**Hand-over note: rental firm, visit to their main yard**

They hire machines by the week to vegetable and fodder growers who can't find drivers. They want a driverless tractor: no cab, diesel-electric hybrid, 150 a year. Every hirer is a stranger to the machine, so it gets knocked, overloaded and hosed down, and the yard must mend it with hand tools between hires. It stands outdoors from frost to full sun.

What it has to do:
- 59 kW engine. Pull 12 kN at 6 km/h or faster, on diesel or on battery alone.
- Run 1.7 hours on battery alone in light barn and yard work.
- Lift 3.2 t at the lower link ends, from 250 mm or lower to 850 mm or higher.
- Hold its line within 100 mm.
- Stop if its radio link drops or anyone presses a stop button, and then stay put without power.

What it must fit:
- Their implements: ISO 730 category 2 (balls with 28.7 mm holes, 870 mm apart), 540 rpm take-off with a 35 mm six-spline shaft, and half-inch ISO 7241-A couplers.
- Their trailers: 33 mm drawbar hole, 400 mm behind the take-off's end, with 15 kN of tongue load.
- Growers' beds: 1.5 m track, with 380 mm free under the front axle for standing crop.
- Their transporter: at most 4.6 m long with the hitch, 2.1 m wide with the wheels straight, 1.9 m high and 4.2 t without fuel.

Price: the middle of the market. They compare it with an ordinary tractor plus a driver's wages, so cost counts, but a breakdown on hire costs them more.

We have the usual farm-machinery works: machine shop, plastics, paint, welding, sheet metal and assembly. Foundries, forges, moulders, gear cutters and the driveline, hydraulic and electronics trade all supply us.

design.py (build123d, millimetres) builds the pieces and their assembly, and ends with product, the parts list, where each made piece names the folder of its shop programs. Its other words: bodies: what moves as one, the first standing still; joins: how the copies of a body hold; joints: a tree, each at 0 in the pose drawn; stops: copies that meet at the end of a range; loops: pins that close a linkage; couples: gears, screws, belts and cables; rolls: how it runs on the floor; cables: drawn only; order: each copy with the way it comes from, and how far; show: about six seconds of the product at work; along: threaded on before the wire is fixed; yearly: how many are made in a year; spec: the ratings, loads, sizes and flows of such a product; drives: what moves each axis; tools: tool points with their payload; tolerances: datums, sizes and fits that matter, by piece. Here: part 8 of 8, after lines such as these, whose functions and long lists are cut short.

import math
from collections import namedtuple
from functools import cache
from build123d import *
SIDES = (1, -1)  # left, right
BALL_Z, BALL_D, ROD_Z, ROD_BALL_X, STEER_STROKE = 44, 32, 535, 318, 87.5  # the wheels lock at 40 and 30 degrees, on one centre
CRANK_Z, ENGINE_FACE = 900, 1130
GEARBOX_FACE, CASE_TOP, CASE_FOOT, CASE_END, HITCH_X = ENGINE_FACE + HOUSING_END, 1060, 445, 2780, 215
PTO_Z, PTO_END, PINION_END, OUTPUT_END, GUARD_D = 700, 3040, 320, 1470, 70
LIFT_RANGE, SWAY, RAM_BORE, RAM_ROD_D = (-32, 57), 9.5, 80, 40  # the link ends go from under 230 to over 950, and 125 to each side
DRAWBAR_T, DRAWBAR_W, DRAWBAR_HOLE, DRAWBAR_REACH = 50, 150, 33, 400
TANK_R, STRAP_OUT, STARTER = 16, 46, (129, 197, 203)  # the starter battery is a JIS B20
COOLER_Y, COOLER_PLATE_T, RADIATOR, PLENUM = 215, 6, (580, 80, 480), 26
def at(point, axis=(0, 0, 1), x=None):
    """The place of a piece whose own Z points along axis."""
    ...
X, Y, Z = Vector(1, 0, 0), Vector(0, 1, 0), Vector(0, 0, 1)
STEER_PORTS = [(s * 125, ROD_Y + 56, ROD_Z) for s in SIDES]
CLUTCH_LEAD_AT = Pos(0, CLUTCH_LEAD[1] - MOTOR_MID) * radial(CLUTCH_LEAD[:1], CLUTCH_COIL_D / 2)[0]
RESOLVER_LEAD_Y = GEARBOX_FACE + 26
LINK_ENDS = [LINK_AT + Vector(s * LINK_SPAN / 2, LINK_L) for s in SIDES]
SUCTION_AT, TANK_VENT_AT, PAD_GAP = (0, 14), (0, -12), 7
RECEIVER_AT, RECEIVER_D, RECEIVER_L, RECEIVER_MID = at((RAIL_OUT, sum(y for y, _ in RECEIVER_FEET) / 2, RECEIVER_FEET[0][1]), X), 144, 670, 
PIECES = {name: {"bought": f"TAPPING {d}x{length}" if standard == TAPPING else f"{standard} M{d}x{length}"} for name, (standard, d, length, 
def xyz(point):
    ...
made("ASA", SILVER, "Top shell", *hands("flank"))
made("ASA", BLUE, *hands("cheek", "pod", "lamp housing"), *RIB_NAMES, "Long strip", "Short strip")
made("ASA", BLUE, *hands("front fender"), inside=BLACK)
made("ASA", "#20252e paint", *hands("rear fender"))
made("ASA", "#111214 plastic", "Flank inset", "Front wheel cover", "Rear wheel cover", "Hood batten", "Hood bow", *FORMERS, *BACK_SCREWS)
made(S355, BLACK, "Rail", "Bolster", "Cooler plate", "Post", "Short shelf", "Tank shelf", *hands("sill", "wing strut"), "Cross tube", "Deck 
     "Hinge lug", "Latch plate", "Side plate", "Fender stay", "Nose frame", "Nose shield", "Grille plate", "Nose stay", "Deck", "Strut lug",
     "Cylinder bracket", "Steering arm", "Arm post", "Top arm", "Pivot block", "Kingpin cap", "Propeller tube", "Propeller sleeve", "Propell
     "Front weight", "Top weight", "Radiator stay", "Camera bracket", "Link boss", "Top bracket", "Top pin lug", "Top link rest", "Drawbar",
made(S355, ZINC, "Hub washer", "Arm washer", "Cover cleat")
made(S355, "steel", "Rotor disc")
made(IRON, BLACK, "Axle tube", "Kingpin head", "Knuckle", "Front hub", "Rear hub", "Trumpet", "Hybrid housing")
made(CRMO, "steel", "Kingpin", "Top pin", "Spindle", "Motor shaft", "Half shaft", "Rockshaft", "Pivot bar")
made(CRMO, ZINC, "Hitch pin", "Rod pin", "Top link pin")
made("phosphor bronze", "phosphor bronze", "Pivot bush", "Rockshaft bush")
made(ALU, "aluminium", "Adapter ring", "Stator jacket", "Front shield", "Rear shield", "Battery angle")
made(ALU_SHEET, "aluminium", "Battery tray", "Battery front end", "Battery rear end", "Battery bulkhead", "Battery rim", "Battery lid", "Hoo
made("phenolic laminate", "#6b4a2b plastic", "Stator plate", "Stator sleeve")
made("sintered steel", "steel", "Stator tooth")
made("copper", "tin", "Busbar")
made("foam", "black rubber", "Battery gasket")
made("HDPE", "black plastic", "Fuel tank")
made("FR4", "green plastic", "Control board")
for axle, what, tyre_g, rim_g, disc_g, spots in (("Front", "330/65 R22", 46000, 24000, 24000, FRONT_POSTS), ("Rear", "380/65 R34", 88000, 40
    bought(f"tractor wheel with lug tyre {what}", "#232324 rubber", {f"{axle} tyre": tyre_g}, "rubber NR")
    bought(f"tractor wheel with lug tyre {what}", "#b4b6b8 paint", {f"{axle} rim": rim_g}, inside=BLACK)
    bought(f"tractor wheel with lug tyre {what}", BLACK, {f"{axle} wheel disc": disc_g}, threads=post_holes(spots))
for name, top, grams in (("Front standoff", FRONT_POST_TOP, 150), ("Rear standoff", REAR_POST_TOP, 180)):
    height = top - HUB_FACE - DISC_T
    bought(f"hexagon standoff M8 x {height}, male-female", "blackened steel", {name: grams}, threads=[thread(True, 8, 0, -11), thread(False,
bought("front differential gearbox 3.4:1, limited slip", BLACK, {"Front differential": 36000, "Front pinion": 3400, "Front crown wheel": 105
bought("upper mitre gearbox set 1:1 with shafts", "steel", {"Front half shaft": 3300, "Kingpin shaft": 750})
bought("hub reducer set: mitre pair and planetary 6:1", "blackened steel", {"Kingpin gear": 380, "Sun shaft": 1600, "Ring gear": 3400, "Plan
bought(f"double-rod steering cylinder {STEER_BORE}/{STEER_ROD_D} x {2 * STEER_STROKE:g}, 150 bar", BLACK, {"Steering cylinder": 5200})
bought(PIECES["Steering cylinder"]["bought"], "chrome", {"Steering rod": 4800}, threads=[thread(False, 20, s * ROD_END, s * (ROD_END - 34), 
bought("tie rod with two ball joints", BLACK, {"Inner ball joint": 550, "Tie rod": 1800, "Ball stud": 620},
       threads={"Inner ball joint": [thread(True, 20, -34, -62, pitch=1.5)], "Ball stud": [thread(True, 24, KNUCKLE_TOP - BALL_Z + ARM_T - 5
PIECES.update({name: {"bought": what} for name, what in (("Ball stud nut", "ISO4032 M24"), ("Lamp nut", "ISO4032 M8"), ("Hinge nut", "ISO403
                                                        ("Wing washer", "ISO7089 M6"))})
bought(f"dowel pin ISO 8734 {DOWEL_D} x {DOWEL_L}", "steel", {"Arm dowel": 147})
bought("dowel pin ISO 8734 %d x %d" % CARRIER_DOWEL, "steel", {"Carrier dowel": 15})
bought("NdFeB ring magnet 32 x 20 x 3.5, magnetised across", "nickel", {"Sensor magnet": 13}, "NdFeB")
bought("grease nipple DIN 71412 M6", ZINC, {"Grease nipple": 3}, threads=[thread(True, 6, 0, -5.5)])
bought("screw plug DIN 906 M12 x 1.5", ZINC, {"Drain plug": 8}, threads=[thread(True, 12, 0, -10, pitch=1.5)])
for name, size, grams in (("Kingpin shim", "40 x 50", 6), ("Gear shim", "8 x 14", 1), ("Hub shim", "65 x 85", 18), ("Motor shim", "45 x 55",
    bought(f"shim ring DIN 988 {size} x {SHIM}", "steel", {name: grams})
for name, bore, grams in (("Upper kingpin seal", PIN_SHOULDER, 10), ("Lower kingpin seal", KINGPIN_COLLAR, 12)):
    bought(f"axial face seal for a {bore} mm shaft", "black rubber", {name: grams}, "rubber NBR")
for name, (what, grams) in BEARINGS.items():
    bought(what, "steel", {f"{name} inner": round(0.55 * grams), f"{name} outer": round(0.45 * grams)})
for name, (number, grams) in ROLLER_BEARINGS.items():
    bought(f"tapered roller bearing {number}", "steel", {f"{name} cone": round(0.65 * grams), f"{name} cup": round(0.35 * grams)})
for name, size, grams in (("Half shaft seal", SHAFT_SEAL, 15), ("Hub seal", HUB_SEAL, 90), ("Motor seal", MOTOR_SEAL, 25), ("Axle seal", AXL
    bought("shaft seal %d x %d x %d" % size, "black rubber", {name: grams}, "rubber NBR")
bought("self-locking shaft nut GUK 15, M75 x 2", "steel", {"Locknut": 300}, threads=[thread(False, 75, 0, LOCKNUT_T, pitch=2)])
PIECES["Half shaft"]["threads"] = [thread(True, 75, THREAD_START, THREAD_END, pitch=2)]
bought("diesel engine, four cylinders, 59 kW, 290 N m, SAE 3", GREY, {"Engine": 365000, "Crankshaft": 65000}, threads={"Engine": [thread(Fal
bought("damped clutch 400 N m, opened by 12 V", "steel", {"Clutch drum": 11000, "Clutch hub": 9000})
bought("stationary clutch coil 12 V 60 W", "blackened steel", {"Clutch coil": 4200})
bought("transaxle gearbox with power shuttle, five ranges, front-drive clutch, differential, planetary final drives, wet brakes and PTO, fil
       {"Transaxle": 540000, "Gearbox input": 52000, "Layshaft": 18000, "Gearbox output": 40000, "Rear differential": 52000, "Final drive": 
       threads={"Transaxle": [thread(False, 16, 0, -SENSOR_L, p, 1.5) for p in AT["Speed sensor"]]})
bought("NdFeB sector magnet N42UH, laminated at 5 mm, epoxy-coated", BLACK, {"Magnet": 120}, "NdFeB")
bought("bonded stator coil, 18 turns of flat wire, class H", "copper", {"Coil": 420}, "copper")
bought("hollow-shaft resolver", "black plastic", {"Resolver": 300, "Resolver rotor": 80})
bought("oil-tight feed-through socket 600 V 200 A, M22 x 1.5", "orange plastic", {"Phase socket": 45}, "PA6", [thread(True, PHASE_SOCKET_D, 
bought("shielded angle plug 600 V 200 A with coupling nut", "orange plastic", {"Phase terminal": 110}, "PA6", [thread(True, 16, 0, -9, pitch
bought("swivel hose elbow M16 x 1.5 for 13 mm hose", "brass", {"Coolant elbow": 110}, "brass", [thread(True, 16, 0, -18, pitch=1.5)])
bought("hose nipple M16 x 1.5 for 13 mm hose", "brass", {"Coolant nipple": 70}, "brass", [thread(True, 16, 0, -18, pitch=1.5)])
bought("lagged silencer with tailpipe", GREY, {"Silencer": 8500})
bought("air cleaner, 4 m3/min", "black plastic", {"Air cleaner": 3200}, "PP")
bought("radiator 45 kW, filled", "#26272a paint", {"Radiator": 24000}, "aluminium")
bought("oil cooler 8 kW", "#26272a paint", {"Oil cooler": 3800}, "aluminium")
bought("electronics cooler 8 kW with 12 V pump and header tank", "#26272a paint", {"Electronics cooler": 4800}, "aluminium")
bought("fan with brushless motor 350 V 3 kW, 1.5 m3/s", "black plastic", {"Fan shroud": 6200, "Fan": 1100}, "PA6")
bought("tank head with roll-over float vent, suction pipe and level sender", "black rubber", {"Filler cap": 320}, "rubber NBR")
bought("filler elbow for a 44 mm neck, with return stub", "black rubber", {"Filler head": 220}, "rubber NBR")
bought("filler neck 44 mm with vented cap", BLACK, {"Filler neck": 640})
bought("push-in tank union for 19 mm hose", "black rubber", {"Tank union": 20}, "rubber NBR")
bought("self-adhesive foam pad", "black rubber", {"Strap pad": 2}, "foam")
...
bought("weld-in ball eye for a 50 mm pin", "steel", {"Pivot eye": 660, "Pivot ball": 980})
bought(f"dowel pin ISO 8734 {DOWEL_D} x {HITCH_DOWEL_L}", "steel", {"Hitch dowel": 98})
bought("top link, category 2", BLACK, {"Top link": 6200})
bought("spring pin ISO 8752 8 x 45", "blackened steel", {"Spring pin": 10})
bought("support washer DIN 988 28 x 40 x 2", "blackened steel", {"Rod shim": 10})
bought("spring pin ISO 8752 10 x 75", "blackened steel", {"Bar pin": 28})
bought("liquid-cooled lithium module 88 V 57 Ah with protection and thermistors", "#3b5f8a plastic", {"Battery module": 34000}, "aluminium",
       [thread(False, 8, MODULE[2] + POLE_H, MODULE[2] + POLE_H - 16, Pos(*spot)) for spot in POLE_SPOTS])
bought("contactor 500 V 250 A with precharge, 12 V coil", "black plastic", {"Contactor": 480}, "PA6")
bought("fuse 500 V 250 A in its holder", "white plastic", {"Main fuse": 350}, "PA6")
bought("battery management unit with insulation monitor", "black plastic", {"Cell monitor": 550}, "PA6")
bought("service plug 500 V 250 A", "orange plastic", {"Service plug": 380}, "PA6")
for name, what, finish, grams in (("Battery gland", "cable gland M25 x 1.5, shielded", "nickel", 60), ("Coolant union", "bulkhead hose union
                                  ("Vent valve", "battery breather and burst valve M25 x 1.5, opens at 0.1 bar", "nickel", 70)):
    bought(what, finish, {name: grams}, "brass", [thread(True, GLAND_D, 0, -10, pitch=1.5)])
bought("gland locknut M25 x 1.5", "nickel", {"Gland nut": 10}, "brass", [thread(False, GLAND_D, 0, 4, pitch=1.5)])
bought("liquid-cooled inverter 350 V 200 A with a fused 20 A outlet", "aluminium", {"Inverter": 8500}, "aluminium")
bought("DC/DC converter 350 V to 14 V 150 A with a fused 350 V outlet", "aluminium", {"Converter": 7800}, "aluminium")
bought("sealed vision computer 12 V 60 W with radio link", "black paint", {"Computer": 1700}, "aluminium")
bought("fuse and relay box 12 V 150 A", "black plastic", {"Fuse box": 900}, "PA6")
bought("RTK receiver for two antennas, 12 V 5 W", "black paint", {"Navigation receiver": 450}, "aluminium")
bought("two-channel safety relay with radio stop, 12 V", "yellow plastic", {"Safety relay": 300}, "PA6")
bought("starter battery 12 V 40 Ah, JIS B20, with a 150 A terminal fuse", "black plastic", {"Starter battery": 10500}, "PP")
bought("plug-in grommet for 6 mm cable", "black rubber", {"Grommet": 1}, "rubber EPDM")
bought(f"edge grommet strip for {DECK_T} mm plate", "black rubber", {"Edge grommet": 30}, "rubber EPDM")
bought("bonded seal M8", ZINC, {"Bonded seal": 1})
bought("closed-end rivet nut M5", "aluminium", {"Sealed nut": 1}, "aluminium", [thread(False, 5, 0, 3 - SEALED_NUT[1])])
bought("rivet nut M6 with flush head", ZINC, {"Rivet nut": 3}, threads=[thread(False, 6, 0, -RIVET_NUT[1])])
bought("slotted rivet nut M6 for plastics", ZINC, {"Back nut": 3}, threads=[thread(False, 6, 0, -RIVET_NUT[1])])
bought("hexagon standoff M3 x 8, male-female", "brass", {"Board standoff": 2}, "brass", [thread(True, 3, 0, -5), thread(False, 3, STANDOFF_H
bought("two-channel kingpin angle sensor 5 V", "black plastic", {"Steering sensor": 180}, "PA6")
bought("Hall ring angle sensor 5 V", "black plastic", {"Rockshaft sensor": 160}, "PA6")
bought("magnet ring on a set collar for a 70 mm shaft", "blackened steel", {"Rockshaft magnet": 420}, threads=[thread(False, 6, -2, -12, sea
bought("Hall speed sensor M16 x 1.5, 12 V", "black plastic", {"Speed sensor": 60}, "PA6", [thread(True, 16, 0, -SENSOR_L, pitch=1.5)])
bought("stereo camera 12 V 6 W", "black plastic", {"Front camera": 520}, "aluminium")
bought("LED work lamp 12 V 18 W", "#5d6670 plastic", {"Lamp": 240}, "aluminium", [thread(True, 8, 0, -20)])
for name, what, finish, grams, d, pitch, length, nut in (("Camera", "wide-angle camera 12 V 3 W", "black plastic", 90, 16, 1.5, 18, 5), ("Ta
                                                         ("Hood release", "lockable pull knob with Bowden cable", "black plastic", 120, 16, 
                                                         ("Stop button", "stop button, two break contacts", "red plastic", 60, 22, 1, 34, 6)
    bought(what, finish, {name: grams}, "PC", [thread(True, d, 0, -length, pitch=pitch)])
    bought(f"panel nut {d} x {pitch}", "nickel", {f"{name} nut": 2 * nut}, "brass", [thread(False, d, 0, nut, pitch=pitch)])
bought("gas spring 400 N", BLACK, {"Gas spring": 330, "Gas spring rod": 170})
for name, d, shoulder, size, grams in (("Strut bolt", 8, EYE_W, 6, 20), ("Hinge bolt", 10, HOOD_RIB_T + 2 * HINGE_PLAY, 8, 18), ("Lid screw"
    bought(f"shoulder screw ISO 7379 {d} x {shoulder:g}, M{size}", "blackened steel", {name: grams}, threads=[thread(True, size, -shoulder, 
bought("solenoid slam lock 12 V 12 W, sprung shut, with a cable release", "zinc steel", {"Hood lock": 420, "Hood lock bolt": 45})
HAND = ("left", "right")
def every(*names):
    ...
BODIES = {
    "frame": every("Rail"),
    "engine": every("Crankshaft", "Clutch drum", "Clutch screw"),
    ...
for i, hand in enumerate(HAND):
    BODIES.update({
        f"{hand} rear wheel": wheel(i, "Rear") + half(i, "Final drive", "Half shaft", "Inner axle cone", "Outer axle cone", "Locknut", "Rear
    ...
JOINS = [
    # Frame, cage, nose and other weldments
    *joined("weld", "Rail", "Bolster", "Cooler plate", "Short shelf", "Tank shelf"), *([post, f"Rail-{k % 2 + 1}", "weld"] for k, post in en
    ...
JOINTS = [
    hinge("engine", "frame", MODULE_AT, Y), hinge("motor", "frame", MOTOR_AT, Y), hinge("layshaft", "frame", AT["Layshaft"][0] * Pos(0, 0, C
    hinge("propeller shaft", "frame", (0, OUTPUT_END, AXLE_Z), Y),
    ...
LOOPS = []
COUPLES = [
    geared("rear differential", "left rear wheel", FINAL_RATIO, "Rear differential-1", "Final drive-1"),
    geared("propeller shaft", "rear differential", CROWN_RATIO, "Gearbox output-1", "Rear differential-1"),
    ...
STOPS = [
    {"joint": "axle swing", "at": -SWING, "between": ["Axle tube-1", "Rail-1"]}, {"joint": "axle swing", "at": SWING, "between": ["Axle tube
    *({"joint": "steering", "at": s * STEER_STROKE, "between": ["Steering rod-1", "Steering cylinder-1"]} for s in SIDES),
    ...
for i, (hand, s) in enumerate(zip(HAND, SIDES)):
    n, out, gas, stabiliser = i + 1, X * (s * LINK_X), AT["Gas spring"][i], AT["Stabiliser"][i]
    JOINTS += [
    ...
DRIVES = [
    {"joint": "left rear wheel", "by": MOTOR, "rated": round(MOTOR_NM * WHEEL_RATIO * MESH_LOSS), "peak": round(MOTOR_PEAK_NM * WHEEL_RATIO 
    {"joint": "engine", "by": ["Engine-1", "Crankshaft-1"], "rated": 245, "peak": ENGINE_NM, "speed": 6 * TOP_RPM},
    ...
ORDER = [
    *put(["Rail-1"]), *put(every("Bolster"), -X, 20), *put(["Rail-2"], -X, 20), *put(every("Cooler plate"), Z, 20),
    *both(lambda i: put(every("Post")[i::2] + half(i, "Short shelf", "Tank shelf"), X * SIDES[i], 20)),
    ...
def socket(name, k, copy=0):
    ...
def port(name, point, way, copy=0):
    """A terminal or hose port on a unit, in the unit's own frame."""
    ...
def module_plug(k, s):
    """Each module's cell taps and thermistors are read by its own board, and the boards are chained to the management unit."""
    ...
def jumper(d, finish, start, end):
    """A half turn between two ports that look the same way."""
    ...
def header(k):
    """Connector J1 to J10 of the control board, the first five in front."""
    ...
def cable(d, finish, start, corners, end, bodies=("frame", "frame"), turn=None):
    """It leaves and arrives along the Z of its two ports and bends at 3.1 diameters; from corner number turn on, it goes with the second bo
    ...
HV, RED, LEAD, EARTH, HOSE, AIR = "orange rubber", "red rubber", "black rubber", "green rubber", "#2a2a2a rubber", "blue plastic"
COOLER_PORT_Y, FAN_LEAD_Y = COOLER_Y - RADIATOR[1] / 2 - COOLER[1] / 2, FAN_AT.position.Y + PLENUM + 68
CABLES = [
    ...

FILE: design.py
    cable(12, HOSE, port("Valve block", (111, -22, 90), X),
          [(260, 2678, 1150), (260, 2678, 910), (260, 2610, 910), (240, 2570, 910), (240, 610, 910), (230, 580, 910), (230, 530, 910), (220, 500, 910), (220, 440, 910), (220, 440, 830), (150, 440, 760), (150, 440, 560), (125, 330, 535)],
          at(STEER_PORTS[0], Y), ("frame", "front axle")),
    cable(12, HOSE, port("Valve block", (-111, -22, 90), -X),
          [(-250, 2678, 1150), (-250, 2678, 1030), (-250, 1210, 1030), (-250, 1120, 940), (-250, 1020, 940), (-180, 950, 940), (-180, 440, 940), (-180, 440, 800), (-150, 440, 750), (-150, 440, 560), (-125, 330, 535)],
          at(STEER_PORTS[1], Y), ("frame", "front axle")),
    cable(8, AIR, port("Air unit", (0, 62, 190), Z), [(327, 972, 1100), (300, 1130, 1100), (300, 1130, 590)], port("Air receiver", (-RECEIVER_L / 2 - 14, -80, 45), -X)),
    cable(8, AIR, port("Air receiver", (-RECEIVER_L / 2 - 14, -80, 105), -X), [(360, 1150, 590), (360, 1150, 900), (322, 1150, 1000), (322, 1150, 1125), (327, 895, 1125)], port("Air unit", (0, -15, 150), Z)),
    cable(8, AIR, port("Air unit", (0, 5, 150), Z),
          [(327, 915, 930), (240, 915, 930), (240, 2090, 930), (330, 2090, 930), (330, 2090, 1140), (330, 2400, 1140)],
          port("Brake chamber", (0, 75, 115), Y)),
    cable(8, AIR, port("Brake chamber", (0, 75, 160), Y), [(375, 2400, 1080), (-330, 2400, 1080)], port("Brake chamber", (0, -75, 115), -Y, 1)),
    cable(8, HOSE, port("Filler head", (-44, 0, 26), -X), [(230, 1271, 1192), (230, 1271, 1250), (230, 680, 1180), (170, 680, 1180)], port("Engine", (170, 680, 1130), Z)),
    cable(22, HOSE, port("Tank union", (0, 0, -40), -Z), [(329, 1262, 570), (-329, 1262, 570)], port("Tank union", (0, 0, -40), -Z, 1)),
    cable(8, HOSE, port("Filler cap", (*SUCTION_AT, 28), Z),
          [(-327, 1271, 1230), (-327, 1140, 1230), (110, 1140, 1230), (130, 1140, 1220), (170, 1140, 1220), (170, 785, 1220)],
          port("Engine", (170, 785, 1140), Z)),
    # Control rail
    cable(10, RED, socket("Converter", 1), [(145, 2340, 1225), (145, 2340, 1120), (222, 2340, 1120), (222, 2340, 1205)], socket("Fuse box", 1)),
    cable(10, LEAD, socket("Converter", 2), [(225, 2380, 1225), (110, 2380, 1225), (110, 2380, 1120), (192, 2380, 1120), (192, 2380, 1205)], socket("Fuse box", 0)),
    cable(10, RED, port("Starter battery", (48, 70, STARTER[2] + 18), Z),
          [(-279, 980, 960), (-240, 980, 1010), (-240, 980, 1070), (-240, 2380, 1070), (252, 2380, 1070), (252, 2380, 1205)],
          socket("Fuse box", 2)),
    cable(10, RED, port("Starter battery", (39, 70, STARTER[2] + 16), -X), [(-330, 980, 925), (-330, 920, 1000)], port("Engine", (-220, 920, 1000), -X)),
    cable(10, LEAD, port("Starter battery", (48, -70, STARTER[2] + 18), Z), [(-279, 840, 1060), (-170, 840, 1060), (-170, 700, 1060)], port("Engine", (-115, 700, 1060), -X)),
    cable(8, LEAD, socket("Fuse box", 3), [(192, 2467, 1300), (60, 2467, 1300), (60, 2380, 1300)], port("Transaxle", (60, 2380, CASE_TOP), Z)),
    cable(5, LEAD, socket("Fuse box", 4), [(222, 2467, 1310), (222, 2060, 1310), (222, 2060, 1200), (150, 2030, 1200), (150, 2030, 1085), (150, 1240, 1085), (107, 1240, 1085)], CLUTCH_LEAD_AT),
    cable(4, LEAD, port("Fan shroud", (-70, 0, PLENUM + 68), -X), [(-100, FAN_LEAD_Y, 1171), (-100, FAN_LEAD_Y, 1120)], port("Engine", (-100, 385, 1120), -Y)),
    cable(4, LEAD, port("Filler cap", (0, -18, 20), Z), [(-329, 1253, 1250), (-329, 1120, 1250), (-200, 1120, 1180), (-200, 970, 1180)], port("Engine", (-115, 970, 1180), -X)),
    cable(5, LEAD, port("Hood release", (0, 0, -24), -Z), [(330, 420, 1260), (330, 420, 1460), (226, 420, 1460), (226, 420, 1506)], port("Hood lock", (-16, 0, -70), -X)),
    cable(8, LEAD, socket("Fuse box", 5), [(252, 2467, 1300), (252, 2010, 1300), (252, 2010, 960), (252, 840, 960), (327, 840, 960)], port("Air unit", (0, -70, 165), Z)),
    cable(5, LEAD, socket("Fuse box", 6),
          [(192, 2510, 1290), (192, 2030, 1290), (192, 2030, 1420), (100, 2030, 1420), (100, COOLER_PORT_Y, 1420), (230, COOLER_PORT_Y, 1420)],
          port("Electronics cooler", (230, 75, 18), Y)),
    cable(5, LEAD, socket("Fuse box", 7), [(222, 2510, 1290), (222, 2600, 1290), (160, 2600, 1290), (160, 2600, 1203), (0, 2600, 1203)], socket("Computer", 4)),
    cable(5, LEAD, socket("Fuse box", 8),
          [(252, 2510, 1320), (252, 2010, 1320), (350, 2010, 1320), (350, 1010, 1320), (180, 1010, 1320), (180, 483, 1320), (180, 483, 1506)],
          port("Hood lock", (0, 0, -86), -Z)),
    cable(5, LEAD, socket("Fuse box", 9), [(192, 2553, 1344), (192, 2590, 1344), (360, 2590, 1344), (360, 310, 1344), (318, 310, 1344)], port("Lamp", (0, 0, -20), -Z, 1)),
    cable(4, LEAD, port("Lamp", (0, 0, -20), -Z, 1), [(318, 140, 1344), (318, 140, 1204)], port("Lamp", (0, 0, -20), -Z)),
    cable(4, LEAD, port("Lamp", (0, 0, -20), -Z), [(318, 10, 1204), (318, 10, 1270), (-318, 10, 1270), (-318, 10, 1204)], port("Lamp", (0, 0, -20), -Z, 2)),
    cable(4, LEAD, port("Lamp", (0, 0, -20), -Z, 2), [(-318, 140, 1204), (-318, 140, 1344)], port("Lamp", (0, 0, -20), -Z, 3)),
    cable(4, LEAD, socket("Fuse box", 10), [(222, 2553, 1345), (270, 2553, 1345)], port("Tail lamp", (0, 0, -14), -Z)),
    cable(4, LEAD, port("Tail lamp", (0, 0, -14), -Z), [(270, 2570, 1345), (190, 2570, 1345), (170, 2560, 1345), (-270, 2560, 1345)], port("Tail lamp", (0, 0, -14), -Z, 1)),
    # Control board
    cable(6, LEAD, header(0), [(-218, 2457, 1203), (-218, 2390, 1203), (-40, 2390, 1203), (-40, 2553, 1203), (-40, 2553, 1300), (252, 2553, 1300)], socket("Fuse box", 11)),
    cable(5, LEAD, header(1), [(-194, 2457, 1203), (-194, 2300, 1203), (106, 2300, 1203)], socket("Computer", 3)),
    cable(5, LEAD, header(2), [(-170, 2457, 1203), (-170, 2400, 1203), (-170, 2400, 1260), (-85, 2400, 1260), (-85, 2400, 1225)], socket("Inverter", 4)),
    cable(6, LEAD, header(3),
          [(-146, 2457, 1203), (-146, 2410, 1203), (-146, 2380, 1180), (-146, 2320, 1180), (0, 2320, 1180), (0, 2320, 1225), (0, 1955, 1225), (130, 1955, 1250), (159, 1905, 1250)],
          socket("Cell monitor", 0)),
    cable(5, LEAD, header(4),
          [(-122, 2457, 1203), (-122, 2390, 1203), (-122, 2390, 1150), (130, 2390, 1150), (130, 2110, 1150), (130, 2080, 1120), (130, 840, 1120), (130, 840, 1160), (130, 660, 1160), (170, 660, 1160)],
          port("Engine", (170, 660, 1130), Z)),
    cable(5, LEAD, header(5), [(-218, 2533, 1203), (-218, 2600, 1203), (-60, 2600, 1203), (-60, 2390, 1203), (-60, 2390, 1140), (-60, 2540, 1140)], port("Transaxle", (-60, 2540, CASE_TOP), Z)),
    cable(5, LEAD, header(6),
          [(-194, 2533, 1203), (-194, 2600, 1203), (-360, 2600, 1203), (-360, 1140, 1203), (300, 1140, 1203), (300, 400, 1215), (335, 330, 1215), (335, 110, 1160), (300, 110, 1100), (300, 110, 950), (300, 0, 950), (380, 0, 950), (430, 70, 850), (480, 0, 745)],
          port("Steering sensor", (-34, 0, 12), -X), ("frame", "left knuckle")),
    cable(5, LEAD, header(7),
          [(-170, 2533, 1203), (-170, 2600, 1203), (-140, 2600, 1203), (-120, 2600, 1190), (280, 2600, 1190), (280, 2010, 1190), (280, 2010, 1120), (280, 1090, 1120), (280, 1090, 824), (380, 1090, 824), (380, 910, 824)],
          port("Air unit", (25, 0, 120), X)),
    cable(5, LEAD, header(8), [(-146, 2533, 1203), (-146, 2600, 1203), (-146, 2600, 1250), (-146, 2592, 1270)], socket("Safety relay", 1)),
    cable(5, LEAD, header(9),
          [(-122, 2533, 1203), (-122, 2600, 1203), (-122, 2600, 1280), (-40, 2600, 1280), (-40, 2600, 1410), (-84, 2600, 1410), (-84, 2700, 1410)],
          port("Valve block", (-84, 0, 285), Z)),
    # Sensors and stop circuit
    cable(4, LEAD, socket("Cell monitor", 1), [(196, 1905, 1300), (196, 1840, 1300), (-188, 1840, 1300), (-188, 1905, 1300)], socket("Contactor", 2)),
    cable(4, LEAD, socket("Cell monitor", 2), [(234, 1905, 1300), (234, 1970, 1300), (-102, 1970, 1300), (-102, 1905, 1300)], socket("Contactor", 1, 1)),
    cable(4, LEAD, socket("Cell monitor", 3), [(271, 1905, 1240), (252, 1905, 1270), (252, 1905, 1318)], module_plug(3, 1)),
    *(jumper(4, LEAD, module_plug(k, 1), module_plug(k + 1, -1)) for k in range(3)),
    cable(5, LEAD, socket("Inverter", 0), [(-245, 2340, 1225), (-245, 2340, 1140), (-245, 2090, 1140), (0, 2090, 1140), (0, 2090, 1096), (0, 1476, 1096)], at((0, RESOLVER_LEAD_Y, CRANK_Z + 46))),
    *(cable(4, LEAD, port("Speed sensor", (0, 0, 22), Z, k), [(s * 285, 2366, 814), (s * 285, 2290, 814), (s * 285, 2290, 1095), (s * 180, 2290, 1095)], port("Transaxle", (s * 180, 2290, CASE_TOP), Z)) for k, s in enumerate(SIDES)),
    cable(4, LEAD, port("Rockshaft sensor", (0, 50, 10), Y), [(205, 2820, 1360), (84, 2700, 1360)], port("Valve block", (84, 0, 285), Z)),
    cable(5, LEAD, socket("Computer", 0),
          [(-6, 2030, 1203), (-6, 2030, 1420), (-50, 2030, 1420), (-50, 140, 1420), (50, 140, 1420), (50, 140, 1385), (0, 115, 1357)],
          port("Front camera", (0, 0, 0), -Z)),
    cable(5, LEAD, socket("Computer", 1), [(31, 2310, 1203), (31, 2310, 1300), (31, 2010, 1300), (31, 2010, 1352), (350, 2010, 1352), (350, 1010, 1352)], port("Camera", (0, 0, -18), -Z)),
    cable(5, LEAD, socket("Computer", 2), [(69, 2330, 1203), (69, 2330, 1300), (69, 2000, 1300), (-350, 2000, 1300), (-350, 2000, 1352), (-350, 1010, 1352)], port("Camera", (0, 0, -18), -Z, 1)),
    cable(5, LEAD, socket("Computer", 5), [(50, 2600, 1203), (50, 2600, 1260), (50, 2570, 1290), (50, 2570, 1353), (0, 2570, 1353), (0, 2745, 1353), (0, 2762, 1390)], port("Camera", (0, 0, -18), -Z, 2)),
    cable(5, LEAD, socket("Computer", 6), [(100, 2595, 1203), (100, 2595, 1240), (73, 2595, 1270)], socket("Navigation receiver", 2)),
    cable(4, LEAD, port("Antenna", (0, 0, -24), -Z),
          [(0, 96, 1465), (270, 200, 1480), (270, 520, 1560), (270, 1080, 1615), (270, 1650, 1615), (270, 2280, 1545), (270, 2540, 1490), (240, 2500, 1400), (147, 2550, 1270), (147, 2595, 1270)],
          socket("Navigation receiver", 0), ("hood", "frame"), 7),
    cable(4, LEAD, port("Antenna", (0, 0, -24), -Z, 1),
          [(0, 2431, 1535), (60, 2560, 1490), (110, 2500, 1400), (110, 2550, 1270), (110, 2595, 1270)],
          socket("Navigation receiver", 1), ("hood", "frame"), 2),
    cable(4, LEAD, socket("Safety relay", 0), [(-120, 2592, 1260), (-120, 2530, 1260), (260, 2530, 1260), (290, 2530, 1290), (352, 2530, 1290)], port("Stop button", (0, 0, -34), -Z, 2)),
    cable(4, LEAD, port("Stop button", (0, 0, -34), -Z, 2),
          [(352, 2555, 1290), (415, 2555, 1290), (415, 2742, 1290), (415, 2742, 1440), (690, 2742, 1525), (800, 2742, 1525), (800, 2890, 1525), (800, 2948, 1467)],
          port("Stop button", (0, 0, -34), -Z)),
    cable(4, LEAD, port("Stop button", (0, 0, -34), -Z, 2), [(352, 2500, 1290), (362, 2500, 1370), (362, 340, 1370), (362, 300, 1255)], port("Stop button", (0, 0, -34), -Z, 4)),
    cable(4, LEAD, socket("Safety relay", 2), [(-180, 2592, 1250), (-352, 2592, 1250), (-352, 2550, 1250), (-352, 2550, 1290)], port("Stop button", (0, 0, -34), -Z, 3)),
    cable(4, LEAD, port("Stop button", (0, 0, -34), -Z, 3),
          [(-352, 2555, 1290), (-415, 2555, 1290), (-415, 2742, 1290), (-415, 2742, 1440), (-690, 2742, 1525), (-800, 2742, 1525), (-800, 2890, 1525), (-800, 2948, 1467)],
          port("Stop button", (0, 0, -34), -Z, 1)),
]

# The hitch lifts 3.2 t at the link ends, and the weights in the nose keep the front wheels down under it.
# Over 2 t the front axle keeps less than a fifth of the tractor's weight: the controller reads the rams' pressure and then allows only the lowest range, steering by the rear brakes too.
PULL_N, TONGUE_N, LOAD_KG = 12000, 15000, 3200
DRAWBAR_EYE = [0, PTO_END + DRAWBAR_REACH, CASE_FOOT - DRAWBAR_T / 2]

product = {
    "name": "Driverless hybrid tractor",
    "yearly": 150,
    "pieces": PIECES,
    "bodies": BODIES,
    "joins": JOINS,
    "joints": JOINTS,
    "loops": LOOPS,
    "couples": COUPLES,
    "stops": STOPS,
    "drives": DRIVES,
    "tools": [{"on": copy, "at": xyz(end), "payload_kg": LOAD_KG / 2} for copy, end in zip(every("Lower link"), LINK_ENDS)],
    "rolls": {"along": [0, -1, 0], "wheels": [[f"{hand} {axle.lower()} wheel", f"{axle} tyre-{i + 1}"] for axle in ("Rear", "Front") for i, hand in enumerate(HAND)]},
    "cables": CABLES,
    "order": ORDER,
    # Dowels that carry torque: their holes are reamed through the bolted pieces, which then stay together as a marked set
    "tolerances": {"together": [["Knuckle", "Steering arm"], ["Knuckle", "Arm post"], ["Steering arm", "Arm post"], ["Arm post", "Top arm"]]},
    "show": [
        {"light": True, "move": {"engine": 720, "fan": 720, "rockshaft": LIFT_RANGE[0]}, "seconds": 1},
        {"move": {"roll": 1500, "engine": 3600, "fan": 3600}, "seconds": 2, "steady": True},
        {"move": {"rockshaft": LIFT_RANGE[1], "steering": STEER_STROKE / 2}, "seconds": 1.5},
        {"move": {"steering": -STEER_STROKE / 2, "roll": 2000}, "seconds": 1.5},
        {"move": {"steering": 0, "rockshaft": 0}, "seconds": 1},
    ],
    "spec": {
        "grams": 3700000,
        "volts": 350, "watts": 59000, "run_hours": 1.7,  # on the battery alone
        "loads": [{"on": "Drawbar-1", "newtons": PULL_N, "way": [0, 1, 0], "at": DRAWBAR_EYE}, {"on": "Drawbar-1", "newtons": TONGUE_N, "way": [0, 0, -1], "at": DRAWBAR_EYE},
                  *({"on": copy, "newtons": round(LOAD_KG / 2 * 9.81), "way": [0, 0, -1], "at": xyz(end)} for copy, end in zip(every("Lower link"), LINK_ENDS))],
    },
}
